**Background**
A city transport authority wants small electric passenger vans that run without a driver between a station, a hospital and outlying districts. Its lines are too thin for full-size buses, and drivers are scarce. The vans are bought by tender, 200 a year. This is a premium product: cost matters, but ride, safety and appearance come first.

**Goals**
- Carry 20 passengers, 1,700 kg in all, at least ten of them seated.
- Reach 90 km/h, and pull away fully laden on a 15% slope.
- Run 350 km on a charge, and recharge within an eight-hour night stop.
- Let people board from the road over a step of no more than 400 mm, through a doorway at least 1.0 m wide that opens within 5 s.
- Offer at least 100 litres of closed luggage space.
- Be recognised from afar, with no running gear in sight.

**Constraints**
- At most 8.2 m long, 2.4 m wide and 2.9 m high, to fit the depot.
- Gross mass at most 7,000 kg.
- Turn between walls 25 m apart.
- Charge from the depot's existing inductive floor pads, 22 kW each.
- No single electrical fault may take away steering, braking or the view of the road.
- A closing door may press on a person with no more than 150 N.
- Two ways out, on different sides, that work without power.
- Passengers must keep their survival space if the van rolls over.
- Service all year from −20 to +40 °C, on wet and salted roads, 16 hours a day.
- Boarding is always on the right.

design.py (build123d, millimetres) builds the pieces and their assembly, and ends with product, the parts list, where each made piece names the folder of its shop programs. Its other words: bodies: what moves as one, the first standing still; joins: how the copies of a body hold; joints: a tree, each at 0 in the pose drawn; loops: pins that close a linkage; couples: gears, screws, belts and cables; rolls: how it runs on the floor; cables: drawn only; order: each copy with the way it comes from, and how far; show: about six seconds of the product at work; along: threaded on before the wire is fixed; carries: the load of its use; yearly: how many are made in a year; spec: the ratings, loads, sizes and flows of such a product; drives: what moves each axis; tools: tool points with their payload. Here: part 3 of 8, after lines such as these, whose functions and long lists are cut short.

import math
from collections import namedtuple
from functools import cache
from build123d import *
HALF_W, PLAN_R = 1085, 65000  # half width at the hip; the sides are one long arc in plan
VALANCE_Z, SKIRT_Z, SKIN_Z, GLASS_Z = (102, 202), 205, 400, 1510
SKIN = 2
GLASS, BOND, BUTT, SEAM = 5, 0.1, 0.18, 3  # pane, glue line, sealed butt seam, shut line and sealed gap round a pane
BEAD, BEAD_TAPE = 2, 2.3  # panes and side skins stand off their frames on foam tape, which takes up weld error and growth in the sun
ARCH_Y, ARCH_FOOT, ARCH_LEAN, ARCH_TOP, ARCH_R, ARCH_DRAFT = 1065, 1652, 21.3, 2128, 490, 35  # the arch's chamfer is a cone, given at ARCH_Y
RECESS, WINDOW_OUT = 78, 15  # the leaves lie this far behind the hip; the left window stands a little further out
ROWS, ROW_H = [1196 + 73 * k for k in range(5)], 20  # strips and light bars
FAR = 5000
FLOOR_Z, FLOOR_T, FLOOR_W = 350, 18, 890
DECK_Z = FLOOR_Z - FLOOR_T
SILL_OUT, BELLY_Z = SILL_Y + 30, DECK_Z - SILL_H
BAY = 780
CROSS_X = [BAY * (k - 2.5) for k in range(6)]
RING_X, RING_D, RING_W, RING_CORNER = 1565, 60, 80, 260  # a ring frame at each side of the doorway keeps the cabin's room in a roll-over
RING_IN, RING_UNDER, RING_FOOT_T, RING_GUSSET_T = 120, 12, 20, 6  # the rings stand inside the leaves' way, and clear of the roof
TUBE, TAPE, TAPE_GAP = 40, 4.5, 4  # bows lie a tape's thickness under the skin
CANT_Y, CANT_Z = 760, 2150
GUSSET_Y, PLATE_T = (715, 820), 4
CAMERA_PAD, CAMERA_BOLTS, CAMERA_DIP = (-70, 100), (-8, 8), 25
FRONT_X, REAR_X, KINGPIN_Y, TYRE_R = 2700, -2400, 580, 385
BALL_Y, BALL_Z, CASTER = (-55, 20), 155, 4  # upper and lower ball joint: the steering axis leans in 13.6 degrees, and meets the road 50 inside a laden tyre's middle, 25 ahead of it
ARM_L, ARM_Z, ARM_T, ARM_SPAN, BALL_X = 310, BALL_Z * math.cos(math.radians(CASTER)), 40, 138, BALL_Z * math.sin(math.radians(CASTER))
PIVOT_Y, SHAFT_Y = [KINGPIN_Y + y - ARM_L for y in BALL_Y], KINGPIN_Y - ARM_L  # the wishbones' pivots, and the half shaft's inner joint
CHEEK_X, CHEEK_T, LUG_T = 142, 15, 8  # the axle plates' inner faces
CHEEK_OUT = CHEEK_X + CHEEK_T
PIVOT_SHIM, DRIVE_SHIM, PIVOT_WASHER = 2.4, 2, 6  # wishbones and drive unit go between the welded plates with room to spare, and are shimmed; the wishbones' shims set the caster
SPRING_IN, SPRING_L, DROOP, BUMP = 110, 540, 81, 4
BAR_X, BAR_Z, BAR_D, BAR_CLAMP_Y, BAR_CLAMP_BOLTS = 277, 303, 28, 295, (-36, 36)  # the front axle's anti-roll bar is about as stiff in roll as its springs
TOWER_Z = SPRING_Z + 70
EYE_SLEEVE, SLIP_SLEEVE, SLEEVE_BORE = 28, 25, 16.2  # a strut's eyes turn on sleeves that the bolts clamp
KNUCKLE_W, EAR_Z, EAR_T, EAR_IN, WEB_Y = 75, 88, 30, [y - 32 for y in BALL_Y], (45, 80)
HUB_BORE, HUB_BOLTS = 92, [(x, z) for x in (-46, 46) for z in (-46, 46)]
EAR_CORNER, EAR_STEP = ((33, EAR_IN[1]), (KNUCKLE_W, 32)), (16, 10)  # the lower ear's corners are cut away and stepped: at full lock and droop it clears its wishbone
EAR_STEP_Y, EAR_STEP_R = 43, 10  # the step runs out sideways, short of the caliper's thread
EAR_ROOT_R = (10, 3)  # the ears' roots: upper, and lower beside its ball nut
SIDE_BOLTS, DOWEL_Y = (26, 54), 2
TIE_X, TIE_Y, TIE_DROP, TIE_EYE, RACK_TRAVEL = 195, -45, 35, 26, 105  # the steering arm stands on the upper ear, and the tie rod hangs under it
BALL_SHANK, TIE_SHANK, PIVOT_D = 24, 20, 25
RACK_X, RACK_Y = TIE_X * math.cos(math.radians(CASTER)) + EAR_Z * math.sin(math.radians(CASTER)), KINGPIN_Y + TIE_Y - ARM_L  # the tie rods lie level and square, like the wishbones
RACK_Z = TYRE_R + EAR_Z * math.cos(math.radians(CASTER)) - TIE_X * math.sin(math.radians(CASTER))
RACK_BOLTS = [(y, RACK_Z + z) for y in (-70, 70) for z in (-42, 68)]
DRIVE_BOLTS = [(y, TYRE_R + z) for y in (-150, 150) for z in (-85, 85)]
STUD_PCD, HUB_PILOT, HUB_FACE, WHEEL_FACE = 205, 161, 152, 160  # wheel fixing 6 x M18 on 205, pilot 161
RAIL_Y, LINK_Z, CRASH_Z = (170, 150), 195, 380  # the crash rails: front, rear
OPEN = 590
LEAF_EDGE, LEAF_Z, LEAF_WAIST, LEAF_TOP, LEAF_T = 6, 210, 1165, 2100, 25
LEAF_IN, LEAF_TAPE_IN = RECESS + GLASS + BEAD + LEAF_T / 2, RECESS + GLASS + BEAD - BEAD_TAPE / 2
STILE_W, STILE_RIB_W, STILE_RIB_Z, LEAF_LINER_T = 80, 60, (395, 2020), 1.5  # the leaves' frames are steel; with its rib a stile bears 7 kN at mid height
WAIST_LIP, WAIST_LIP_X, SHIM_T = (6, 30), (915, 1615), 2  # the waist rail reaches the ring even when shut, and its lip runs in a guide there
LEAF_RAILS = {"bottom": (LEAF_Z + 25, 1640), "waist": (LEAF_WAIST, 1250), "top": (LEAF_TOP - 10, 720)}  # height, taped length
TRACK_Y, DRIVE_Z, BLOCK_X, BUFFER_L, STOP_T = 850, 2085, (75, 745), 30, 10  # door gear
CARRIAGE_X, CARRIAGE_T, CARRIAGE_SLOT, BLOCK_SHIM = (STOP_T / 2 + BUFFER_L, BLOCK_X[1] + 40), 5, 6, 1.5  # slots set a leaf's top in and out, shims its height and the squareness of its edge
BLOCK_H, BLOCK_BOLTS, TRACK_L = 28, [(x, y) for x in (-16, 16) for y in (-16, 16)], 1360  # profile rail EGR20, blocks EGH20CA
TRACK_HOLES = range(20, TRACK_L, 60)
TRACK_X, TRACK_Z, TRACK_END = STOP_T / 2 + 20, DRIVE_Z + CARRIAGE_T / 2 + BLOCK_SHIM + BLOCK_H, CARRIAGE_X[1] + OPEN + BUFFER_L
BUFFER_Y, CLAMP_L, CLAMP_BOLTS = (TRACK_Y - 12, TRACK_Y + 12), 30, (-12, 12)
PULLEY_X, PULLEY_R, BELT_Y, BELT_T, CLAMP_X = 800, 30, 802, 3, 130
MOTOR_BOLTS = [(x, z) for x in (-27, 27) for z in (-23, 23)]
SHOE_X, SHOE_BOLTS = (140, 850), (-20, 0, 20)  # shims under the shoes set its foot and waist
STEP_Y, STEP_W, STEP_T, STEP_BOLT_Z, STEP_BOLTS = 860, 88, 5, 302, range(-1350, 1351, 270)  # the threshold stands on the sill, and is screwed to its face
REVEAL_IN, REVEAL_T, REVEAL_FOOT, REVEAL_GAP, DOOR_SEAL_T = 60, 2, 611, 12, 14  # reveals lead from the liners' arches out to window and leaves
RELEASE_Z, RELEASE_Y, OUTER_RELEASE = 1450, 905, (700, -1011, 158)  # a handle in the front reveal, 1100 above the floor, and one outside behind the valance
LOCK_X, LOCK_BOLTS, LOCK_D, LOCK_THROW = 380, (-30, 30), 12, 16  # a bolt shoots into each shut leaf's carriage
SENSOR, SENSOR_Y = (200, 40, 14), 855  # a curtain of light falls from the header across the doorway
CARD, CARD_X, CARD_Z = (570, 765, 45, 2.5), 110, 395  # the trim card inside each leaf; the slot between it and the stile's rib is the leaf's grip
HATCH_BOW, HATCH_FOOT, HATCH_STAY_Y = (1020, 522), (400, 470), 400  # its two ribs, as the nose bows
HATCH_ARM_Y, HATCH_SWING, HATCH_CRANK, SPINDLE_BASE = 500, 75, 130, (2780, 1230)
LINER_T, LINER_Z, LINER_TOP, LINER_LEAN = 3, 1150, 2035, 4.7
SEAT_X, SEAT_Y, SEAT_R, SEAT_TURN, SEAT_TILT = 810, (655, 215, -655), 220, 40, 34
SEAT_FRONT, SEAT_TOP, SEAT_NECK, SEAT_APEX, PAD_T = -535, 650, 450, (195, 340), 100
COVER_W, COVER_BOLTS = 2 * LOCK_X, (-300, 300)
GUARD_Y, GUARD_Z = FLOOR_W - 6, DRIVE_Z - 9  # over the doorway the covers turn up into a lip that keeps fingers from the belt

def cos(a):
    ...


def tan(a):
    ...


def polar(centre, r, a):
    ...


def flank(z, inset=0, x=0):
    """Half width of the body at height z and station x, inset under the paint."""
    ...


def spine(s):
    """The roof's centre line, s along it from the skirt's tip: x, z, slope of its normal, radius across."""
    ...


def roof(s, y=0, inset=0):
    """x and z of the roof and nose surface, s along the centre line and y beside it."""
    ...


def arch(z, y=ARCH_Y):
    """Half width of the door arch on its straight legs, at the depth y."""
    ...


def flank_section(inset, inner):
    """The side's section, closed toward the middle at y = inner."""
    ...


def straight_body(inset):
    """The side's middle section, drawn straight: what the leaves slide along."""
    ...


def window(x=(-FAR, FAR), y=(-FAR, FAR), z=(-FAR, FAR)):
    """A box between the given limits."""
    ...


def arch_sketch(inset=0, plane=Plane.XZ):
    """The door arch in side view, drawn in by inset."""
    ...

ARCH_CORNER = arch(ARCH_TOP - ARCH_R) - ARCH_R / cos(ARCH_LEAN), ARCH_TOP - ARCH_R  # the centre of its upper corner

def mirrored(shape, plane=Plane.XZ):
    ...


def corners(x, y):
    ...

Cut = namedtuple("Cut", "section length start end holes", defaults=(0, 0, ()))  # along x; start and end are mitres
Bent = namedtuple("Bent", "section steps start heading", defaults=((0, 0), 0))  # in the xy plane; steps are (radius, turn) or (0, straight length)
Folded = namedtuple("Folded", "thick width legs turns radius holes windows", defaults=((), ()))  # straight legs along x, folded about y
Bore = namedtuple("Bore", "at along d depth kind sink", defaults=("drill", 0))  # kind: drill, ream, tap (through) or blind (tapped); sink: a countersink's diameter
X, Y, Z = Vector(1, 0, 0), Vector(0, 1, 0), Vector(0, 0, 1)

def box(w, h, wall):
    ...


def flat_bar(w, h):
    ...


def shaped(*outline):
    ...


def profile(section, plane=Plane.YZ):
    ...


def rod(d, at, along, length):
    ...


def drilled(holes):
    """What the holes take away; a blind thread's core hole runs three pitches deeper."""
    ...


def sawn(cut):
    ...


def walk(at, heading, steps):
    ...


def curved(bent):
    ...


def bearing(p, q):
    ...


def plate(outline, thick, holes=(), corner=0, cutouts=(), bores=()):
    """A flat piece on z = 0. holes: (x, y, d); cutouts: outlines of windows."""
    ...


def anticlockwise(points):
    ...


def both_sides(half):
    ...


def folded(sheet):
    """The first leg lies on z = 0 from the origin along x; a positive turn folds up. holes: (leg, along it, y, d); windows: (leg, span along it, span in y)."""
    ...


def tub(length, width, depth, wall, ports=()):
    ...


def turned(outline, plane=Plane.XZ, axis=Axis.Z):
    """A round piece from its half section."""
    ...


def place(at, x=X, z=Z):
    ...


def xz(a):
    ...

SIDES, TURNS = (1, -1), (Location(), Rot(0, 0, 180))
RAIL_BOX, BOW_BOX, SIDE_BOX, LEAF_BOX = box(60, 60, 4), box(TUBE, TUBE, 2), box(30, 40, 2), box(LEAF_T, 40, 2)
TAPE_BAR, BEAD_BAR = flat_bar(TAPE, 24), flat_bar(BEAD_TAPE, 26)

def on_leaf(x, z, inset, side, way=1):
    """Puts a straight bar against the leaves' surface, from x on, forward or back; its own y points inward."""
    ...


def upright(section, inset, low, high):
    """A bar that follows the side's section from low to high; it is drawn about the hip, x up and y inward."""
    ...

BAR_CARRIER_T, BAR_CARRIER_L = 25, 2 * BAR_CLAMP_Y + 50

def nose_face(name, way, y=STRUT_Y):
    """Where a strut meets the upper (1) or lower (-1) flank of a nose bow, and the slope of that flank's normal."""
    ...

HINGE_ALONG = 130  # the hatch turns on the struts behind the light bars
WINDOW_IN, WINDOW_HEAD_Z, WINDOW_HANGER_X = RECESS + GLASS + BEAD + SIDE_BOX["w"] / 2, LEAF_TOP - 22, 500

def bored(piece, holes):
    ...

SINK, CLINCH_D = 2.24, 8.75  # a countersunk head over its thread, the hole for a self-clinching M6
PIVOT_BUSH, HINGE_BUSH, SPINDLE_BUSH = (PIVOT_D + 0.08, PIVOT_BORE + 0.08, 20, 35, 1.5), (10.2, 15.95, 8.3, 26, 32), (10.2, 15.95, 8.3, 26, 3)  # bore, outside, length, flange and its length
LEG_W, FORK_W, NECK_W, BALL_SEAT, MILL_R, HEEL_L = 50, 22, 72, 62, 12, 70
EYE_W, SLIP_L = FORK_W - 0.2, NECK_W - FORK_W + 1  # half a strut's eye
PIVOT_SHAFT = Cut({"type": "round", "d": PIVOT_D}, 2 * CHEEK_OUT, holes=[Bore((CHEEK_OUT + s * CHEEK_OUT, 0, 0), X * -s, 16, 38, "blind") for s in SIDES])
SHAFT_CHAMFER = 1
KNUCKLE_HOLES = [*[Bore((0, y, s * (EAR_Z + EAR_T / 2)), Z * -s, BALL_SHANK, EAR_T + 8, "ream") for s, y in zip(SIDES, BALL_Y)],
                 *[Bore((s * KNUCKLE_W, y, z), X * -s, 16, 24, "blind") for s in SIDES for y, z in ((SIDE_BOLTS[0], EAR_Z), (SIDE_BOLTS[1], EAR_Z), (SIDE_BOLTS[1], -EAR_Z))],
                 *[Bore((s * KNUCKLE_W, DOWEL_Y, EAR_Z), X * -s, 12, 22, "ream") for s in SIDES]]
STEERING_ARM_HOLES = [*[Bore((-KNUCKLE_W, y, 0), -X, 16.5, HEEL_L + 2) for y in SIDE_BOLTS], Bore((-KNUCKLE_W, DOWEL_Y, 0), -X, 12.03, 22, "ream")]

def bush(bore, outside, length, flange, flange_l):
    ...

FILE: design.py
def make_knuckle():
    inner, outer = EAR_Z - EAR_T / 2, EAR_Z + EAR_T / 2
    with BuildPart() as part:
        add(window((-KNUCKLE_W, KNUCKLE_W), (EAR_IN[0], WEB_Y[1]), (-outer, outer)))
        add([window(y=(-FAR, WEB_Y[0]), z=(-inner, inner)), window(y=(-FAR, EAR_IN[1]), z=(-FAR, 0))], mode=Mode.SUBTRACT)
        for up, r in zip(SIDES, EAR_ROOT_R):
            fillet(part.edges().filter_by(Axis.X).sort_by_distance((0, WEB_Y[0], up * inner))[0], r)
        slope = bearing(*EAR_CORNER)
        for inward, deep in ((0, EAR_T), EAR_STEP):
            with BuildSketch(Plane.XY.offset(-outer)) as corner:
                with Locations(polar(polar(EAR_CORNER[0], inward, slope + 90), -20, slope)):
                    Rectangle(120, 50, rotation=slope, align=(Align.MIN, Align.MAX))
                split(bisect_by=Plane.XZ.offset(-EAR_STEP_Y))
                fillet(corner.vertices().group_by(Axis.Y)[-1].sort_by(Axis.X)[0], EAR_STEP_R)
                mirror(about=Plane.YZ)
            extrude(amount=deep, dir=Z, mode=Mode.SUBTRACT)
        with BuildSketch(Plane.XZ):
            Circle(HUB_BORE / 2)
            with Locations(HUB_BOLTS):
                Circle(6.5)
        extrude(amount=-WEB_Y[1], mode=Mode.SUBTRACT)
        for hole in drilled(KNUCKLE_HOLES):
            add(hole, mode=Mode.SUBTRACT)
    return part.part


def make_steering_arm():
    """About the kingpin; it trails, and its eye lies inboard for Ackermann steering."""
    heel = -KNUCKLE_W - HEEL_L
    outline = [(-KNUCKLE_W, WEB_Y[1]), (heel, WEB_Y[1]), (heel, 6), (-TIE_X - TIE_EYE, TIE_Y + TIE_EYE), (-TIE_X - TIE_EYE, TIE_Y - TIE_EYE), (-TIE_X + 30, TIE_Y - TIE_EYE), (-KNUCKLE_W, DOWEL_Y - 26)]
    with BuildPart() as part:
        with BuildSketch() as sketch:
            Polygon(*anticlockwise(outline), align=None)
            fillet([v for v in sketch.vertices() if v.X < -KNUCKLE_W - 1 and v.Y < WEB_Y[1]], 7)
            with Locations((-TIE_X, TIE_Y)):
                Circle(TIE_SHANK / 2, mode=Mode.SUBTRACT)
        extrude(amount=EAR_T / 2, both=True)
        for hole in drilled(STEERING_ARM_HOLES):
            add(hole, mode=Mode.SUBTRACT)
    return part.part


def ball_stud(ball, neck, reach, shank, thread, end):
    """The ball at the origin; the collar seats reach below it, on an eye of the ear's thickness."""
    seat = -reach - EAR_T + 2
    with BuildPart() as part:
        Sphere(ball / 2)
        add(turned([(0, 0), (neck / 2, 0), (neck / 2, 5 - reach), (shank - 2, 5 - reach), (shank - 2, -reach), (shank / 2 - 0.02, -reach), (shank / 2 - 0.02, seat), (thread / 2, seat), (thread / 2, -end), (0, -end)]))
    return part.part


BALL_REACH = BALL_Z - EAR_Z - EAR_T / 2


def make_ball_stud():
    return ball_stud(50, 28, BALL_REACH, BALL_SHANK, 20, BALL_REACH + EAR_T + 24)


def make_tie_stud():
    return ball_stud(40, 22, TIE_DROP, TIE_SHANK, 16, TIE_DROP + EAR_T + 22)


def make_ball_socket():
    r, h = BALL_SEAT / 2 + 0.04, ARM_T / 2
    with BuildPart() as part:
        add(turned([(0, h + 9), (r - 1, h + 9), (r, h + 8), (r, -h), (36, -h), (36, -h - 3), (30.5, -h - 3), (22.5, -10), (0, -10)]))
        Sphere(25.05, mode=Mode.SUBTRACT)
    return part.part


def rod_end():
    """The socket for a 40 ball, open toward -z."""
    return turned([(0, 24), (23, 24), (28, 19), (28, -12), (24, -12), (18.5, -7), (0, -7)])


def make_tie_rod():
    with BuildPart() as part:
        add(rod(26, (0, -23, 5), -Y, ARM_L - 46))
        with Locations((0, 0, 0), (0, -ARM_L, 0)):
            add(rod_end())
            Sphere(20.05, mode=Mode.SUBTRACT)
    return part.part


def spring_eye(z, way):
    with BuildPart() as part:
        add([rod(48, (-EYE_W, 0, z), X, 2 * EYE_W), rod(36, (0, 0, z + 12 * way), Z * way, 70)])
        add(rod(EYE_SLEEVE + 0.1, (-FORK_W, 0, z), X, 2 * FORK_W), mode=Mode.SUBTRACT)
    return part.part


def make_spring_piston():
    """About its lower eye: the damper inside the rolling piston."""
    with BuildPart() as part:
        add([spring_eye(0, 1), turned([(0, 70), (30, 70), (65, 110), (65, 385), (75, 385), (75, 400), (0, 400)])])
    return part.part


def make_spring_bellows():
    low, high = 385 - DROOP, 400 + BUMP
    with BuildPart() as part:
        add([spring_eye(SPRING_L, -1), turned([(65.1, 270), (85, 270), (100, 290), (100, 470), (80, 490), (0, 490), (0, high), (75.1, high), (75.1, low), (65.1, low)])])
    return part.part


def about_axle(outline):
    """A round piece about y, from (radius, y)."""
    return turned(outline, Plane.XY, Axis.Y)


STUDS = [polar((0, 0), STUD_PCD / 2, 60 * k) for k in range(6)]
DISC_R, CALIPER_R, WELL_R = 165, 186, 193  # the caliper clears the inside of the rim's well
PARKING_MOTOR = (156, 66, 56, 80)  # x, the y where it starts, diameter, length


def make_hub_carrier():
    """The fixed ring of the double-row hub unit."""
    y = WEB_Y[1]
    with BuildPart() as part:
        add([window((-62, 62), (y, y + 15), (-62, 62)), rod(HUB_BORE - 0.06, (0, y - 15, 0), Y, 15), rod(104, (0, y, 0), Y, 55)])
        add(about_axle([(0, 0), (30.05, 0), (30.05, 84.95), (38.05, 84.95), (38.05, 120.05), (30.05, 120.05), (30.05, 200), (0, 200)]), mode=Mode.SUBTRACT)
        add([rod(12, (x, y, z), Y, 15) for x, z in HUB_BOLTS], mode=Mode.SUBTRACT)
    return part.part


def make_hub():
    pilot = HUB_PILOT / 2 - 0.1
    with BuildPart() as part:
        add(about_axle([(15, 52), (30, 52), (30, 85), (38, 85), (38, 120), (30, 120), (30, 137), (120, 137), (120, HUB_FACE), (pilot, HUB_FACE), (pilot, 176), (pilot - 8, 176), (pilot - 8, HUB_FACE), (15, HUB_FACE)]))
        add([rod(18, (x, HUB_FACE, z), Y, 48) for x, z in STUDS])
    return part.part


def make_brake_disc():
    bore = HUB_PILOT / 2
    with BuildPart() as part:
        add(about_axle([(bore, HUB_FACE), (121, HUB_FACE), (121, 92), (DISC_R, 92), (DISC_R, 101), (135, 101), (135, 111), (DISC_R, 111), (DISC_R, 120), (127, 120), (127, WHEEL_FACE), (bore, WHEEL_FACE)]))
        add([rod(19, (x, HUB_FACE, z), Y, 10) for x, z in STUDS], mode=Mode.SUBTRACT)
    return part.part


def make_caliper():
    foot = (KNUCKLE_W, KNUCKLE_W + 20)
    with BuildPart() as part:
        with BuildSketch(Plane.XY.rotated((0, -24, 0))):
            Polygon((131, 66), (CALIPER_R, 66), (CALIPER_R, 148), (131, 148), (131, 120.3), (DISC_R + 3, 120.3), (DISC_R + 3, 91.7), (131, 91.7), align=None)
        revolve(axis=Axis.Y, revolution_arc=48)
        add([window(foot, (36, 72), (-106, 106)), window((foot[1] - 5, 150), (52, 84), (-50, 50))])
        add([rod(16.5, (foot[0], SIDE_BOLTS[1], s * EAR_Z), X, 20) for s in SIDES], mode=Mode.SUBTRACT)
    return part.part


def make_parking_caliper():
    """A geared motor screws its inner pad home, and stays there without power."""
    x, y, d, length = PARKING_MOTOR
    with BuildPart() as part:
        add([make_caliper(), rod(d, (x, y, 0), -Y, length)])
    return part.part


def make_rim():
    """17.5 x 6.75 steel wheel with its drop centre."""
    bore, floor = HUB_PILOT / 2 + 0.1, WELL_R + 5
    inside = [(bore, WHEEL_FACE), (140, WHEEL_FACE), (WELL_R, 170), (WELL_R, 105), (217, 80), (217, 30), (226, 24)]
    outside = [(238, 24), (238, 32), (222, 32), (222, 82), (floor, 107), (floor, 168), (222, 180), (222, 208), (238, 208), (238, 216), (222, 216), (217, 210), (217, 183)]
    with BuildPart() as part:
        add(about_axle([*inside, *outside, (WELL_R, 182), (136, WHEEL_FACE + 12), (bore, WHEEL_FACE + 12)]))
        add([rod(19, (x, WHEEL_FACE, z), Y, 12) for x, z in STUDS], mode=Mode.SUBTRACT)
        add([rod(36, (x, WHEEL_FACE, z), Y, 50) for x, z in (polar((0, 0), 170, 30 + 60 * k) for k in range(6))], mode=Mode.SUBTRACT)
    return part.part


def make_tyre():
    """215/75 R17.5."""
    half = [(222, 88), (240, 88), (255, 102), (300, 107.5), (355, 103), (378, 92), (TYRE_R, 76), (TYRE_R, 36), (TYRE_R - 10, 33), (TYRE_R, 28)]
    return about_axle([(r, 120 + y) for r, y in half] + [(r, 120 - y) for r, y in half[::-1]])


def cv_joint(stub):
    """A constant-velocity joint's bell about its centre, open toward -y, with its splined stub."""
    with BuildPart() as part:
        add(about_axle([(0, -16), (28.5, -16), (37, -26), (44, -26), (44, 30), (28, 46), (28, 52), (15, 52), *stub]))
        Sphere(34.05, mode=Mode.SUBTRACT)
    return part.part


def make_joint_cage():
    """It keeps the joint's balls between bell and shaft."""
    with BuildPart() as part:
        Sphere(34)
        Sphere(30.05, mode=Mode.SUBTRACT)
        add(window(y=(-11, 11)), mode=Mode.INTERSECT)
    return part.part


def make_outer_joint():
    return cv_joint([(15, HUB_FACE - 2), (12, HUB_FACE - 2), (12, HUB_FACE + 24), (0, HUB_FACE + 24)])


def make_inner_joint():
    return cv_joint([(15, 110), (0, 110)])


def make_half_shaft():
    with BuildPart() as part:
        add(rod(34, (0, 0, 0), -Y, ARM_L))
        with Locations((0, 0, 0), (0, -ARM_L, 0)):
            Sphere(30)
    return part.part


OUTPUT_Y, BOSS_X = SHAFT_Y - 52, CHEEK_X - DRIVE_SHIM


def make_drive_case():
    """About the axle: the motor round the left output, two gear stages and the differential, the inverter on top."""
    with BuildPart() as part:
        add(about_axle([(0, -212), (70, -212), (138, -180), (138, -50), (128, -45), (128, 185), (70, 212), (0, 212)]))
        add([rod(170, (0, -175, 120), Y, 120), window((-120, 120), (-65, 170), (110, 230))])
        add([rod(44, (-BOSS_X, y, z - TYRE_R), X, 2 * BOSS_X) for y, z in DRIVE_BOLTS])
        add([rod(16, (s * BOSS_X, y, z - TYRE_R), X * -s, 32) for s in SIDES for y, z in DRIVE_BOLTS], mode=Mode.SUBTRACT)
        add([rod(d, (0, s * y, 0), Y * s, length) for s in SIDES for d, y, length in ((56.1, 129.9, 100), (72.1, 139.9, 30.2))], mode=Mode.SUBTRACT)
    return part.part


def make_drive_output():
    """The differential's side gear, splined for the half shaft."""
    return about_axle([(0, 130), (28, 130), (28, 140), (36, 140), (36, 170), (28, 170), (28, OUTPUT_Y), (15, OUTPUT_Y), (15, 155), (0, 155)])


RACK_HALF = RACK_Y - TIE_EYE - RACK_TRAVEL


def make_rack_housing():
    """About the rack's middle, with its two motors."""
    face = RACK_X - CHEEK_OUT
    with BuildPart() as part:
        add([rod(60, (0, -RACK_HALF, 0), Y, 2 * RACK_HALF), window((face - 26, face), (-85, 85), (-56, 84)), window((-75, face - 20), (-85, 85), (10, 60))])
        add([rod(88, (-30, s * 50, 55), Z, 150) for s in SIDES])
        add([rod(32.1, (0, -RACK_HALF, 0), Y, 2 * RACK_HALF), *[rod(12, (face, y, z - RACK_Z), -X, 25) for y, z in RACK_BOLTS]], mode=Mode.SUBTRACT)
    return part.part

def make_rack_bar():
    with BuildPart() as part:
        add(rod(32, (0, TIE_EYE - RACK_Y, 0), Y, 2 * (RACK_Y - TIE_EYE)))
        with Locations([(0, s * RACK_Y, 0) for s in SIDES]):
            Box(2 * TIE_EYE, 2 * TIE_EYE, EAR_T)
            Cylinder(TIE_SHANK / 2, EAR_T, mode=Mode.SUBTRACT)
    return part.part


def make_pivot_shaft():
    with BuildPart() as part:
        add(sawn(PIVOT_SHAFT))
        chamfer([e for e in part.edges().filter_by(GeomType.CIRCLE) if e.radius > PIVOT_D / 2 - 1], SHAFT_CHAMFER)
    return part.part


LINK_REACH, LINK_BALL, LINK_NECK, BAR_EYE_T, LINK_L = 28, 40, 22, 20, BAR_Z - TYRE_R + ARM_Z
LINK_X, LINK_Y, LINK_GRIPS = NECK_W + LINK_REACH, KINGPIN_Y + BALL_Y[1] - SPRING_IN, (NECK_W - FORK_W, BAR_EYE_T)  # the studs' grips: lower, upper
BAR_EYE_Y, BAR_DROP = LINK_Y - LINK_REACH - BAR_EYE_T / 2, CRASH_Z - 30 - BAR_CARRIER_T - BAR_Z


def make_anti_roll_bar_left():
    """About the middle of its axis. It is one bar that twists, and is drawn in two halves"""
    straight, r, turn, lever = BAR_CLAMP_Y + 30, 60, 54, LINK_X - BAR_X
    steps = [(0, straight - BOND / 2), (r, turn), (0, (BAR_EYE_Y - straight - r) / cos(turn)), (r, 90 - turn)]
    elbow = walk((0, 0), 90, steps)[0][0]
    with BuildPart() as part:
        add(curved(Bent({"type": "round", "d": BAR_D}, steps, (0, BOND / 2), 90)))
        add([rod(BAR_D + 7, (0, BAR_CLAMP_Y + s * (20 + BOND / 2), 0), Y * s, 6) for s in SIDES])
        add([rod(46, (lever, BAR_EYE_Y - BAR_EYE_T / 2, 0), Y, BAR_EYE_T), window((lever, elbow + 5), (BAR_EYE_Y - BAR_EYE_T / 2, BAR_EYE_Y + BAR_EYE_T / 2), (-12, 12))])
        add(rod(16.25, (lever, 0, 0), Y, FAR), mode=Mode.SUBTRACT)
    return part.part


def make_anti_roll_bar_right():
    return mirrored(make_anti_roll_bar_left())


def make_bar_clamp():
    """A saddle with its bush, about the bar."""
    with BuildPart() as part:
        add([rod(2 * BAR_DROP - 1, (0, -20, 0), Y, 40), window((-50, 50), (-20, 20), (BAR_DROP - 14, BAR_DROP))])
        add([rod(BAR_D + BOND, (0, -20, 0), Y, 40), *[rod(11, (x, 0, 0), Z, BAR_DROP) for x in BAR_CLAMP_BOLTS]], mode=Mode.SUBTRACT)
    return part.part


def make_drop_link_left():
    """About its lower ball, whose stud points back; the upper one's points inboard."""
    with BuildPart() as part:
        add(rod(18, (0, 0, 0), Z, LINK_L))
        with Locations(facing((0, 0, 0), X), facing((0, 0, LINK_L), Y)):
            add(rod_end())
            Sphere(LINK_BALL / 2 + 0.05, mode=Mode.SUBTRACT)
    return part.part


def make_drop_link_right():
    return mirrored(make_drop_link_left())


def link_stud(grip):
    with BuildPart() as part:
        Sphere(LINK_BALL / 2)
        add([rod(16, (0, 0, 0), -Z, LINK_REACH + grip + 22), rod(LINK_NECK, (0, 0, 0), -Z, LINK_REACH), rod(32, (0, 0, -LINK_REACH), Z, 5)])
    return part.part


def make_lower_link_stud():
    return link_stud(LINK_GRIPS[0])


def make_upper_link_stud():
    return link_stud(LINK_GRIPS[1])


CORNERS = [(x, s) for x in (FRONT_X, REAR_X) for s in SIDES]
FORWARD, UPWARD = xz(CASTER), xz(90 + CASTER)  # on a knuckle
KNUCKLES = [place((x, s * KINGPIN_Y, TYRE_R), FORWARD * s, UPWARD) for x, s in CORNERS]
TRAILING = [place((x, s * KINGPIN_Y, TYRE_R), FORWARD, UPWARD * s) for x, s in CORNERS]
ARMS = [place((x, s * (KINGPIN_Y + y), TYRE_R + up * ARM_Z), X * up, Z * up * s) for x, s in CORNERS for up, y in zip(SIDES, BALL_Y)]  # upper, lower
BALLS = [(at * Pos(-BALL_X, 0, 0)).position for at in ARMS]
BALL_STUDS = [place(at, FORWARD, UPWARD * SIDES[k % 2]) for k, at in enumerate(BALLS)]
STEERING_ARMS = [Pos(UPWARD * EAR_Z) * at for at in TRAILING]
TIE_ENDS = [Vector(x - RACK_X, s * y, RACK_Z) - UPWARD * (EAR_T / 2 + TIE_DROP) for x, s in CORNERS for y in (KINGPIN_Y + TIE_Y, RACK_Y)]  # outer, inner
TIE_STUDS = [place(at, FORWARD, -UPWARD) for at in TIE_ENDS]
LINK_ENDS = [[Vector(FRONT_X + LINK_X, s * LINK_Y, z) for s in SIDES] for z in (BAR_Z - LINK_L, BAR_Z)]  # lower, upper


def facing(at, way):
    """Puts a screw's head or a nut on a face whose outward normal is way."""
    return Location(Plane(at, z_dir=way))


# ==== Doors and window


def leaf_skin(outline, inset, thick):
    """A piece of the leaves' surface, on the left side and ahead of the middle."""
    with BuildPart() as part:
        extrude(outline, 1200, dir=Y)
        add(straight_body(inset), mode=Mode.INTERSECT)
        add(straight_body(inset + thick), mode=Mode.SUBTRACT)
    return part.part


def pane_outline(x):
    with BuildSketch() as outline:
        add(arch_sketch(15, Plane.XY))
        Polygon(*corners((0, 1350), (0, ROWS[-1] + 20)), align=None)
        Polygon(*corners((x, 1350), (LEAF_WAIST + 1, LEAF_TOP)), align=None, mode=Mode.INTERSECT)
    return Plane.XZ * outline.sketch


LEAF_PANEL = [(LEAF_EDGE, LEAF_Z), (1730, LEAF_Z), (1730, SKIN_Z), (1650, SKIN_Z), (1350, LEAF_WAIST - 1), (LEAF_EDGE, LEAF_WAIST - 1)]


@cache
def make_leaf_panel_a():
    return leaf_skin(profile(shaped(*LEAF_PANEL), Plane.XZ), RECESS + GLASS - SKIN, SKIN)


def make_leaf_panel_b():
    return mirrored(make_leaf_panel_a(), Plane.YZ)


LEAF_LINER_IN = LEAF_IN + LEAF_T / 2 + BOND
LEAF_LINER = [(LEAF_EDGE + STILE_W, 290), (920, 290), (920, LEAF_Z + 10), (1645, LEAF_Z + 10), (1645, SKIN_Z), (1345, LEAF_WAIST + 16), (LEAF_EDGE + STILE_W, LEAF_WAIST + 16)]


@cache
def make_leaf_liner_a():
    """It closes the frame's inner side, and gives the seals a smooth face."""
    return leaf_skin(profile(shaped(*LEAF_LINER), Plane.XZ), LEAF_LINER_IN, LEAF_LINER_T)


def make_leaf_liner_b():
    return mirrored(make_leaf_liner_a(), Plane.YZ)


@cache
def make_leaf_glass_a():
    return leaf_skin(pane_outline(LEAF_EDGE), RECESS, GLASS)


def make_leaf_glass_b():
    return mirrored(make_leaf_glass_a(), Plane.YZ)


def make_window_glass():
    with BuildSketch() as outline:
        add(arch_sketch(15, Plane.XY))
        Polygon(*corners((-FAR, FAR), (LEAF_WAIST + 1, LEAF_TOP)), align=None, mode=Mode.INTERSECT)
    return leaf_skin(Plane.XZ * outline.sketch, RECESS, GLASS)


SEAL_W = 1.25 * LEAF_EDGE  # shut, the two seals are squeezed by a fifth
STILE_BOX = {**box(LEAF_T, STILE_W, 3), "r": LEAF_BOX["r"]}  # precision tube, with the rails' tight corners
STILE = upright(STILE_BOX, LEAF_IN, LEAF_Z + 2, LEAF_TOP + 6)
STILE_RIB = upright(box(LEAF_T, STILE_RIB_W, 3), LEAF_IN + LEAF_T + BOND / 2, *STILE_RIB_Z)
EDGE_SEAL = upright(flat_bar(LEAF_T, SEAL_W), LEAF_IN, LEAF_Z + 2, LEAF_TOP - 4)
LEAF_STAY = upright(LEAF_BOX, LEAF_IN, LEAF_RAILS["bottom"][0] + 21.1, LEAF_WAIST - 20.4)
RAIL_X = LEAF_EDGE + STILE_W
BOTTOM_RAIL = Cut(box(LEAF_T, LEAF_BOX["h"], 5), LEAF_RAILS["bottom"][1], holes=[Bore((x + dx - RAIL_X, LEAF_T / 2, 0), -Y, 6, 9, "tap") for x in SHOE_X for dx in SHOE_BOLTS])
LEAF_RAIL, TOP_RAIL, LEAF_LIP = Cut(LEAF_BOX, WAIST_LIP_X[1] - RAIL_X), Cut({**STILE_BOX, "h": LEAF_BOX["h"]}, LEAF_RAILS["top"][1]), Cut(flat_bar(*WAIST_LIP), WAIST_LIP_X[1] - WAIST_LIP_X[0])
STILE_TAPE, STAY_TAPE = upright(flat_bar(BEAD_TAPE, 60), LEAF_TAPE_IN, LEAF_Z + 6, LEAF_TOP - 8), upright(BEAD_BAR, LEAF_TAPE_IN, LEAF_RAILS["bottom"][0] + 25, LEAF_WAIST - 25)
BOTTOM_TAPE, LEAF_TAPE, TOP_TAPE = (Cut(BEAD_BAR, length) for _, length in LEAF_RAILS.values())
CARRIAGE_Y = (BELT_Y + 18, flank(DRIVE_Z + CARRIAGE_T / 2, LEAF_IN + LEAF_T / 2 + BOND))
STEP_Z, STEP_LIP, STEP_SILL = FLOOR_Z + STEP_T, STEP_W - 6, SILL_OUT - STEP_Y  # the section is drawn from the tread's inner top edge, outward
STEP_BOSS, STEP_FOOT = STEP_BOLT_Z - STEP_Z, DECK_Z - STEP_Z
THRESHOLD = Cut(shaped((0, -STEP_T), (0, -3), (8, 0), (STEP_W, 0), (STEP_W, -104), (STEP_LIP, -104), (STEP_LIP, STEP_BOSS - 10), (STEP_SILL, STEP_BOSS - 10), (STEP_SILL, STEP_BOSS + 10), (STEP_LIP, STEP_BOSS + 10),
                       (STEP_LIP, -STEP_T), (40, -STEP_T), (40, STEP_FOOT), (32, STEP_FOOT), (32, -STEP_T)), 2990,
                holes=[Bore((2990 / 2 + x, STEP_W, STEP_BOSS), -Y, 9, STEP_W - STEP_SILL + 1, sink=8 * SINK) for x in STEP_BOLTS])
LINER_FACE, LIP_PRESS = LEAF_LINER_IN + LEAF_LINER_T, 0.3  # the seals' lips press so far on a leaf
STEP_SEAL = (-22, -4)  # where the door seal lies on the threshold's face, from its tread
HEADER_SEAL = Cut(shaped((GUARD_Y + BOND, GUARD_Z - 20), (GUARD_Y + BOND, GUARD_Z), *[(flank(z, LEAF_IN + LEAF_T / 2 - LIP_PRESS), z) for z in (GUARD_Z, GUARD_Z - 6)]), COVER_W - 2)
SHOE_W, SHOE_L, SHOE_Z, SHOE_FLOOR, SHOE_SLOT = 30, 100, (-12, 38), 10, (6, 16)  # the slot lies so far from the shoe's seat, and leaves a finger of 14
SHOE_HOLES = [Bore((x, SHOE_W, 0), -Y, 6.6, SHOE_W + 2, sink=6 * SINK) for x in SHOE_BOLTS]
BRACKET_Y, BRACKET_TOP, BELT_BACK = CANT_Y + 20, CANT_Z + 24, PULLEY_R + BELT_T + BOND / 2
TRACK_BAR = Cut(flat_bar(32, 16), TRACK_END - STOP_T / 2, holes=[Bore((TRACK_X - STOP_T / 2 + x, 0, -8), Z, 5, 11, "blind") for x in TRACK_HOLES[::2]])
STOP_HOLES = [Bore((y, DRIVE_Z, STOP_T), -Z, 6, STOP_T + 1, "tap") for y in BUFFER_Y]
BELT_ARM_Y, BELT_ARM_R = 30, 7.5  # its back lies so far outside the belt's middle
BELT_ARM = Folded(5, CLAMP_L, [BELT_BACK - BELT_ARM_R - CARRIAGE_T / 2, BELT_ARM_Y - BELT_ARM_R + 14], [90], BELT_ARM_R)
BELT_ARM_HOLES = [Bore((BELT_BACK + BELT_ARM.thick - CARRIAGE_T / 2, 0, BELT_ARM_Y - y), -X, 4, BELT_ARM.thick + 1, "tap") for y in CLAMP_BOLTS]
HEADER_COVER = Folded(2, COVER_W - 2, [FLOOR_W - GUSSET_Y[0] - 3, 160], [90], 3, [(1, CANT_Z - LINER_TOP - 5, y, 7) for y in COVER_BOLTS])
BELT_COVER = HEADER_COVER._replace(legs=[GUARD_Z - LINER_TOP - 5, GUARD_Y - GUSSET_Y[0] - 8, HEADER_COVER.legs[1]], turns=[90, 90],
                                   holes=[*[(2, *hole[1:]) for hole in HEADER_COVER.holes], (2, DRIVE_Z - LINER_TOP - 5, 0, 12)],
                                   windows=[(1, (GUARD_Y - SENSOR_Y - 15, GUARD_Y - SENSOR_Y + 5), (10 - SENSOR[0] / 2, SENSOR[0] / 2 - 10))])
CAMERA_SEAT = 24
CAMERA_BRACKET = Folded(3, 30, [30, CAMERA_SEAT + 12], [CAMERA_DIP], 3, [(1, CAMERA_SEAT, y, 3.4) for y in CAMERA_BOLTS])
LOCK_BACK, LOCK_TIP, KNOB_L = -35, CARRIAGE_Y[0] - CANT_Y - 4, 32  # from the cant rail's middle outward, with the bolt drawn back
LEAVES = [(w, Pos(w * OPEN, 0, 0)) for w in SIDES]  # front, rear
WAIST_GUIDES = [on_leaf(w * RING_X, LEAF_WAIST + LEAF_BOX["h"] / 2 + WAIST_LIP[1] + SHOE_FLOOR + 4, RING_IN - SHIM_T - BOND / 2, -1) * Rot(180, 0, 0) for w in SIDES]  # the same shoes, upside down


def make_guide_shoe():
    """On the bottom rail the threshold's lip runs in its slot, on a ring the waist rail's."""
    with BuildPart() as part:
        add(window((-SHOE_L / 2, SHOE_L / 2), (0, SHOE_W), SHOE_Z))
        add(window(y=SHOE_SLOT, z=(SHOE_FLOOR, FAR)), mode=Mode.SUBTRACT)
        add(drilled(SHOE_HOLES), mode=Mode.SUBTRACT)
    return part.part


def make_carriage_plate():
    """The lock's bolt enters the notch in its inner edge."""
    (x0, x1), (y0, y1), play = CARRIAGE_X, CARRIAGE_Y, LOCK_D / 2 + 1
    notch = [(LOCK_X - play - 2, y0), (LOCK_X - play, y0 + 2), (LOCK_X - play, y0 + LOCK_THROW), (LOCK_X + play, y0 + LOCK_THROW), (LOCK_X + play, y0 + 2), (LOCK_X + play + 2, y0)]
    with BuildPart() as part:
        add(plate([(x0, y0), *notch, (x1, y0), (x1, y1), (x0, y1)], CARRIAGE_T))
        with BuildSketch(), Locations([(b + x, TRACK_Y + y) for b in BLOCK_X for x, y in BLOCK_BOLTS]):
            SlotCenterToCenter(CARRIAGE_SLOT, 5.5, rotation=90)
        extrude(amount=CARRIAGE_T, mode=Mode.SUBTRACT)
    return part.part


def make_block_shim():
    return plate(corners((-22, 22), (-21, 21)), BLOCK_SHIM, [(x, y, 5.5) for x, y in BLOCK_BOLTS])


def make_shoe_shim():
    return plate(corners((-28, 28), (-10, 10)), SHIM_T, [(x, 0, 6.6) for x in SHOE_BOLTS])


def make_release_handle():
    """For a 22 panel hole, with the panel's face on z = 0. Its two cables draw both bolts."""
    with BuildPart() as part:
        add([turned([(0, -RELEASE_L), (8, -RELEASE_L), (8, -14), (11, -14), (11, 0), (15, 0), (15, 5), (4, 5), (4, 34), (0, 34)]), rod(14, (-35, 0, 34), X, 70)])
    return part.part


def make_hammer():
    """In its clip, on z = 0."""
    with BuildPart() as part:
        add([window((-90, 90), (-25, 25), (0, 8)), rod(22, (-80, 0, 17), X, 150), rod(16, (65, -35, 17), Y, 70)])
    return part.part


REVEAL_R, RELEASE_L = ARCH_R - REVEAL_IN, 35
DOOR_POST_X, DOOR_SEAL_X = RING_X - RING_W / 2 - RING_FOOT_T, RAIL_X + TOP_RAIL.length + 4  # the door seal's foot, and its upper end
REVEAL_TOP = math.degrees(math.asin((LINER_TOP - 0.5 - ARCH_CORNER[1]) / (REVEAL_R + REVEAL_T)))
REVEAL_KNEE = polar(ARCH_CORNER, REVEAL_R, ARCH_LEAN)  # where the straight leg meets the corner
LEDGE_T = 36


def reveal_leg(z):
    return (REVEAL_KNEE[1] - z) / cos(ARCH_LEAN)


def liner_back(z):
    """How far out a liner's hidden face lies."""
    return FLOOR_W - max(z - LINER_Z, 0) * tan(LINER_LEAN)


def band_yz(z, y=(0, FAR)):
    return profile(shaped(*corners(y, z)))


def reveal_section(door):
    """The room between the liners and the left window, or a leaf: it stands back from the leaf's lower half and waist rail."""
    low, high, step = LEAF_IN + LEAF_T / 2 + REVEAL_GAP, RECESS + GLASS + REVEAL_GAP, LEAF_WAIST + 60
    cabin = profile(shaped((0, 0), *[(liner_back(z) + BOND, z) for z in (0, LINER_Z, 2600)], (0, 2600)))
    if not door:
        return Pos(0, WINDOW_OUT, 0) * flank_section(RECESS + GLASS + BOND, 100) - cabin
    wedge = profile(shaped((0, step), (flank(step, low), step), (flank(step, low) + 100, step + 300), (flank(step, low) + 100, 2600), (0, 2600)))
    return flank_section(low, 100) + (flank_section(high, 100) & wedge) - cabin


def reveal_foot(door):
    return REVEAL_FOOT if door else LINER_Z + LEDGE_T + BOND


RELEASE_AT = Plane((arch(RELEASE_Z) - REVEAL_IN / cos(ARCH_LEAN), RELEASE_Y, RELEASE_Z), x_dir=xz(90 + ARCH_LEAN), z_dir=-xz(ARCH_LEAN))


def reveal(door, holes=()):
    """A strip rolled to the front half of the left arch."""
    radii = (REVEAL_R, REVEAL_R + REVEAL_T)
    feet = [polar(polar(ARCH_CORNER, r, ARCH_LEAN), reveal_leg(reveal_foot(door)), ARCH_LEAN - 90) for r in radii]
    with BuildPart() as part:
        with BuildSketch(Plane.XZ):
            with BuildLine():
                for r, foot in zip(radii, feet):
                    ThreePointArc(*[polar(ARCH_CORNER, r, a) for a in (ARCH_LEAN, 45, REVEAL_TOP)])
                    Line(foot, polar(ARCH_CORNER, r, ARCH_LEAN))
                Line(*feet)
                Line(*[polar(ARCH_CORNER, r, REVEAL_TOP) for r in radii])
            make_face()
        extrude(amount=HALF_W, dir=Y)
        extrude(reveal_section(door), 2000, dir=X, mode=Mode.INTERSECT)
        for hole in holes:
            add(hole, mode=Mode.SUBTRACT)
    return part.part


def make_window_reveal_a():
    return reveal(False)


def make_window_reveal_b():
    return mirrored(reveal(False), Plane.YZ)


def make_door_reveal_a():
    return reveal(True)


def make_door_reveal_b():
    return mirrored(reveal(True, [rod(22.3, RELEASE_AT.origin, -RELEASE_AT.z_dir, REVEAL_T + 1)]), Plane.YZ)


def doorway_outline(gap, plane):
    """The opening inside the reveals and the rings' feet, drawn in by gap."""
    return arch_sketch(REVEAL_IN + gap, plane) & profile(shaped(*corners((0, DOOR_POST_X - gap), (0, FAR))), plane)


def make_door_seal():
    """A hollow rubber down both reveals and ring feet, and along the threshold; it wipes the leaves' liners and, above the waist, their glass."""
    rail, step = LEAF_WAIST + LEAF_BOX["h"] / 2 + 2, LEAF_WAIST + LEAF_BOX["h"] / 2 + WAIST_LIP[1] + 2
    tongue = (flank_section(RECESS + GLASS - LIP_PRESS, 100) & band_yz((rail, FAR))) - flank_section(LEAF_IN + LEAF_T / 2 - WAIST_LIP[0] - 1, 0)  # it reaches down behind the waist rail's lip
    section = flank_section(LINER_FACE - LIP_PRESS, 100) + (flank_section(RECESS + GLASS - LIP_PRESS, 100) & band_yz((step, FAR))) + tongue - flank_section(RING_IN + 15, 0)
    face, lip = STEP_Y + STEP_W + BOND, [(flank(z, LINER_FACE - LIP_PRESS), z) for z in (STEP_Z - 14, STEP_Z - 10)]
    with BuildPart() as part:
        extrude(doorway_outline(BOND, Plane.XZ) - doorway_outline(DOOR_SEAL_T, Plane.XZ), HALF_W, dir=Y)
        extrude(section, 2000, dir=X, mode=Mode.INTERSECT)
        add(window(x=(DOOR_SEAL_X, FAR), z=(STEP_Z + STEP_SEAL[0], LINER_TOP - 5)), mode=Mode.INTERSECT)
        add(window(y=(0, face), z=(0, STEP_Z + BOND)), mode=Mode.SUBTRACT)
        extrude(profile(shaped((face, STEP_Z + STEP_SEAL[0]), *lip, (face, STEP_Z + STEP_SEAL[1]))), DOOR_POST_X - DOOR_SEAL_T, dir=X)
        mirror(about=Plane.YZ)
    return part.part


def make_window_seal():
    """A foam filler between the window's head and the header covers."""
    head = Pos(0, WINDOW_OUT, 0) * on_leaf(0, WINDOW_HEAD_Z, WINDOW_IN, 1)
    under, z = [tuple((head * Pos(0, y, SIDE_BOX["h"] / 2 + BOND)).position)[1:] for y in (-16, 11)], LINER_TOP + HEADER_COVER.thick + BOND
    return sawn(Cut(shaped((FLOOR_W - 10, z), (flank(z, RECESS + GLASS + 0.5) + WINDOW_OUT, z), *under, (FLOOR_W - 10, z + 8)), 2 * WINDOW_SEAL_X))


WINDOW_SEAL_X = 825


def make_door_lock():
    """About its bolt, which lies along z and passes between the belt's runs; y is up."""
    top = CANT_Z - 30 - DRIVE_Z
    with BuildPart() as part:
        add([window((-20, 20), (-25, top), (LOCK_BACK, 20)), window((-42, 42), (top - 15, top), (-14, 14)), rod(22, (0, 0, 20), Z, LOCK_TIP - 21)])
        add([rod(LOCK_D + BOND, (0, 0, LOCK_BACK), Z, FAR), rod(20.1, (0, 0, -10), Z, 8 + LOCK_THROW), *[rod(6.5, (x, 0, 0), Y, top) for x in LOCK_BOLTS]], mode=Mode.SUBTRACT)
    return part.part


def make_lock_bolt():
    r = LOCK_D / 2
    return turned([(0, LOCK_BACK + 14), (3, LOCK_BACK + 14), (3, LOCK_BACK), (r, LOCK_BACK), (r, -10), (10, -10), (10, -2), (r, -2), (r, LOCK_TIP - 2), (r - 2, LOCK_TIP), (0, LOCK_TIP)])


def make_release_knob():
    """It stands out of the belt cover; a pull draws the bolt back when there is no power."""
    return turned([(0, 10), (3, 10), (3, 0), (5, 0), (5, -KNOB_L), (8, -KNOB_L - 8), (17, -KNOB_L - 14), (17, -KNOB_L - 20), (0, -KNOB_L - 22)])


def make_door_sensor():
    with BuildPart() as part:
        Box(*SENSOR, align=(Align.CENTER, Align.CENTER, Align.MIN))
    return part.part


def make_door_card():
    return tub(*CARD)


def make_camera_bracket():
    return folded(CAMERA_BRACKET)


def make_belt_clamp():
    """Its groove holds six of the belt's teeth."""
    with BuildPart() as part:
        add(window((0, CLAMP_L), (-17, 17), (BELT_BACK - 11, BELT_BACK)))
        add([window(y=(-8, 8), z=(PULLEY_R - BOND / 2, FAR)), *[rod(4.5, (CLAMP_L / 2, y, 0), Z, BELT_BACK) for y in CLAMP_BOLTS]], mode=Mode.SUBTRACT)
    return part.part


def make_stop_bracket():
    """Drawn in (y, z): it carries the end of a track bar and the buffers."""
    inner, outer, foot = TRACK_Y - 28, TRACK_Y + 26, DRIVE_Z - 13
    return plate([(BRACKET_Y, CANT_Z - 24), (inner, CANT_Z - 24), (inner, foot), (outer, foot), (outer, TRACK_Z + 20), (BRACKET_Y, BRACKET_TOP)], STOP_T, bores=STOP_HOLES)


def make_track_bracket():
    foot = TRACK_Z + TRACK_BAR.section["h"]
    return plate([(BRACKET_Y, foot), (TRACK_Y + 16, foot), (TRACK_Y + 16, foot + 12), (BRACKET_Y, BRACKET_TOP)], STOP_T)


def make_idler_bracket():
    return plate(corners((-30, 30), (-25, BRACKET_TOP - DRIVE_Z)), 6, [(0, 0, 12.2)], 6)


MOTOR_BRACKET_T, MOTOR_SLIDE, SHAFT_FLAT = 5, 10, 5


def make_motor_bracket():
    """The motor slides in its slots to tension the belt."""
    with BuildPart() as part:
        add(plate(corners((-50, 50), (-40, BRACKET_TOP - DRIVE_Z)), MOTOR_BRACKET_T, corner=6))
        with BuildSketch():
            SlotCenterToCenter(MOTOR_SLIDE, 14)
            with Locations(MOTOR_BOLTS):
                SlotCenterToCenter(MOTOR_SLIDE, 5.5)
        extrude(amount=MOTOR_BRACKET_T, mode=Mode.SUBTRACT)
    return part.part


def track_section(play):
    """The profile rail hangs from z = 0."""
    half = [(10, 0), (10, -5), (7.5, -7.5), (7.5, -9.5), (10, -12), (10, -15.5 - play)]
    return profile(shaped(*anticlockwise(both_sides([(y + play, z) for y, z in half]))))


def make_door_track():
    with BuildPart() as part:
        extrude(track_section(0), TRACK_L, dir=X)
        add([rod(d, (x, 0, z), -Z, 16) for x in TRACK_HOLES for d, z in ((6, 0), (9.5, -7))], mode=Mode.SUBTRACT)
    return part.part


def make_door_block():
    with BuildPart() as part:
        add(window((-34.5, 34.5), (-21, 21), (-BLOCK_H, -6)))
        extrude(track_section(0.05), 40, both=True, mode=Mode.SUBTRACT)
        add([rod(5, (x, y, -BLOCK_H), Z, 7.5) for x, y in BLOCK_BOLTS], mode=Mode.SUBTRACT)
    return part.part


def make_door_buffer():
    return turned([(0, -STOP_T), (3, -STOP_T), (3, 0), (10, 0), (10, BUFFER_L), (0, BUFFER_L)])


def pulley(*hub):
    """HTD 5M, 38 teeth, for a 15 belt; about its middle. hub: the rest of its half section, from the top down."""
    r = PULLEY_R
    return turned([(r + 3, -9.8), (r + 3, -8), (r, -8), (r, 8), (r + 3, 8), (r + 3, 9.8), *hub])


def make_door_pulley():
    with BuildPart() as part:
        add(pulley((6.01, 9.8), (6.01, -9.8)))
        add(rod(5, (0, 0, 0), X, PULLEY_R + 1), mode=Mode.SUBTRACT)
    return part.part


def make_door_idler():
    return pulley((12.5, 9.8), (12.5, 3.9), (8.01, 3.9), (8.01, -15.9), (13, -15.9), (13, -9.8))


def make_door_belt():
    with BuildPart() as part:
        with BuildSketch(Plane.XZ):
            SlotCenterToCenter(2 * PULLEY_X, 2 * (PULLEY_R + BELT_T))
            SlotCenterToCenter(2 * PULLEY_X, 2 * PULLEY_R, mode=Mode.SUBTRACT)
        extrude(amount=7.5, both=True)
    return part.part


def make_door_motor():
    """Its mounting face on z = 0, the output toward +z."""
    with BuildPart() as part:
        add([window((-36, 36), (-32, 32), (-58, 0)), rod(54, (30, 0, -30), X, 170)])
        add([rod(12.1, (0, 0, 0), -Z, 40.1), rod(40.1, (0, 0, -19.9), -Z, 14.2), *[rod(5, (x, y, 0), -Z, 14) for x, y in MOTOR_BOLTS]], mode=Mode.SUBTRACT)
    return part.part


def make_door_motor_shaft():
    with BuildPart() as part:
        add(turned([(0, -40), (6, -40), (6, -34), (20, -34), (20, -20), (6, -20), (6, 32), (0, 32)]))
        add(window(x=(SHAFT_FLAT, FAR), z=(10, FAR)), mode=Mode.SUBTRACT)
    return part.part


def make_stile():
    return curved(STILE)


def make_stile_rib():
    return curved(STILE_RIB)


def make_leaf_lip():
    return sawn(LEAF_LIP)


def make_header_seal_a():
    """Its lip wipes a leaf's top rail; its moulded end fills the corner under that rail, up to the door seal."""
    corner = flank_section(RECESS + GLASS - LIP_PRESS, 100) & band_yz((LINER_TOP - 8, GUARD_Z - 14), (GUARD_Y + BOND, FAR))
    with BuildPart() as part:
        extrude(Pos(COVER_W - 20, 0, 0) * corner, DOOR_SEAL_X - COVER_W + 19.5, dir=X)
        add(window(x=(COVER_W, FAR), y=(0, FLOOR_W + BOND)), mode=Mode.SUBTRACT)
        add(Pos(1, 0, 0) * sawn(HEADER_SEAL))
    return part.part


def make_header_seal_b():
    return mirrored(make_header_seal_a(), Plane.YZ)


def make_edge_seal():
    return curved(EDGE_SEAL)


def make_leaf_stay():
    return curved(LEAF_STAY)


def make_bottom_rail():
    return sawn(BOTTOM_RAIL)


def make_leaf_rail():
    return sawn(LEAF_RAIL)


def make_top_rail():
    return sawn(TOP_RAIL)


def make_stile_tape():
    return curved(STILE_TAPE)


def make_stay_tape():
    return curved(STAY_TAPE)


def make_bottom_tape():
    return sawn(BOTTOM_TAPE)


def make_leaf_tape():
    return sawn(LEAF_TAPE)


def make_top_tape():
    return sawn(TOP_TAPE)


def make_threshold():
    return sawn(THRESHOLD)


def make_track_bar():
    return sawn(TRACK_BAR)


def make_belt_arm():
    return bored(folded(BELT_ARM), BELT_ARM_HOLES)


def make_header_cover():
    return folded(HEADER_COVER)


def make_belt_cover():
    return folded(BELT_COVER)


# ==== Luggage hatch

HINGE = polar(nose_face("hatch", 1)[0], HINGE_ALONG, bearing(nose_face("hatch", 1)[0], nose_face("lamp", -1)[0]))
ARM_TIPS = [polar(roof(HATCH_BOW[0], HATCH_ARM_Y + 4, inset), TUBE / 2, spine(HATCH_BOW[0])[2] + 90) for inset in (13, 42)]
ELBOW = bearing(HINGE, ARM_TIPS[0]) - HATCH_SWING - 18
CRANK_PIN = polar(HINGE, HATCH_CRANK, ELBOW)
SPINDLE_L, SPINDLE_Y = math.dist(SPINDLE_BASE, CRANK_PIN), HATCH_ARM_Y - SPINDLE_BUSH[4] - SPINDLE_BUSH[2] / 2
SPINDLE_STROKE = math.dist(SPINDLE_BASE, polar(HINGE, HATCH_CRANK, ELBOW + HATCH_SWING)) - SPINDLE_L
HATCH_ARM_HOLES = [Bore((0, 0, LUG_T), -Z, 16, LUG_T + 6, "ream")]
LUGGAGE_TUB = (590, 900, 270, 3)
TUB_DRAIN = [Bore((0, 380, LUGGAGE_TUB[2]), -Z, 12, 8)]


def make_hatch_arm():
    """A gooseneck about the hinge, drawn in (x, z): it reaches round the light bar."""
    o, (tip, heel) = (0, 0), [(x - HINGE[0], z - HINGE[1]) for x, z in ARM_TIPS]
    r, start = math.hypot(*heel), bearing(o, heel)
    with BuildPart() as part:
        with BuildSketch():
            with BuildLine():
                ThreePointArc(heel, polar(o, r, (start + ELBOW) / 2), polar(o, r, ELBOW))
                Line(polar(o, r, ELBOW), polar(o, r - 34, ELBOW))
                ThreePointArc(polar(o, r - 34, ELBOW), polar(o, r - 34, (start + ELBOW) / 2), polar(o, r - 34, bearing(o, tip)))
                Polyline(polar(o, r - 34, bearing(o, tip)), tip, heel)
            make_face()
            with Locations(polar(o, (r - 18) / 2, ELBOW)):
                SlotCenterToCenter(r - 18, 34, rotation=ELBOW)
            with Locations(polar(o, HATCH_CRANK, ELBOW)):
                Circle(5.25, mode=Mode.SUBTRACT)
        extrude(amount=LUG_T, dir=Z)
        add(drilled(HATCH_ARM_HOLES), mode=Mode.SUBTRACT)
    return part.part


def make_spindle_lug():
    """About a spindle's base: it stands on the inner face of the foremost axle plate."""
    face, top = FRONT_X + CHEEK_X - SPINDLE_BASE[0], TOWER_Z + 15 - SPINDLE_BASE[1]
    return plate([(face, top - 85), (face, top), (16, 18), (-16, 18), (-22, -20), (face - 40, top - 85)], LUG_T, [(0, 0, 10.5)], 6)


def make_hinge_bush():
    return bush(*HINGE_BUSH)


def make_spindle_bush():
    return bush(*SPINDLE_BUSH)


def spindle_eye(x, way, length):
    with BuildPart() as part:
        add([rod(28, (x, 0, -4), Z, 8), rod(8, (x + 10 * way, 0, 0), X * way, length)])
        add(rod(16, (x, 0, -4), Z, 8), mode=Mode.SUBTRACT)
    return part.part


def make_spindle_tube():
    """About its base eye, along x: motor, gearing and lead screw."""
    mouth = SPINDLE_L - 90
    with BuildPart() as part:
        add([spindle_eye(0, 1, 40), rod(36, (45, 0, 0), X, mouth - 45)])
        add([rod(8.1, (mouth - 10, 0, 0), X, 10), rod(20.1, (mouth - 10, 0, 0), -X, SPINDLE_STROKE + 20)], mode=Mode.SUBTRACT)
    return part.part


def make_spindle_rod():
    nut_x = SPINDLE_L - 120 - SPINDLE_STROKE
    with BuildPart() as part:
        add([spindle_eye(SPINDLE_L, -1, SPINDLE_L - nut_x - 20), rod(20, (nut_x, 0, 0), X, 20)])
    return part.part


def make_luggage_tub():
    return tub(*LUGGAGE_TUB, TUB_DRAIN)

# ==== Cabin

PLANK_X, END_PLANK_L = CROSS_X[-2], BAY + 30  # the planks meet on crossmembers, and run unbroken past the doorway
SEAT_AT = Pos(SEAT_APEX[0], 0, SEAT_APEX[1]) * Rot(0, -SEAT_TILT, 0)  # shell and pads are drawn the way they leave their tools
SEAT_PLACES = [(w, y) for w in SIDES for y in SEAT_Y][:-1]  # the floor behind the doorway is left free
SEATS = [place((w * SEAT_X, y, FLOOR_Z), X * w) for w, y in SEAT_PLACES]
SEAT_FOOT_T, SHELL_T, SPINE_T, SPINE_ENDS = 10, 2, 25, (-330, 480)
PAD_UP, SEAT_BEND = SHELL_T + PAD_T / 2 - 0.5, SEAT_R * math.radians(SEAT_TURN)


def seat_line(t, up=0):
    """x, z and slope of the shell's underside, t along it from the middle of its bend, and up from it."""
    a = max(-SEAT_TURN, min(SEAT_TURN, math.degrees(t / SEAT_R)))
    return *polar(polar((0, SEAT_R), SEAT_R - up, a - 90), t - SEAT_R * math.radians(a), a), a
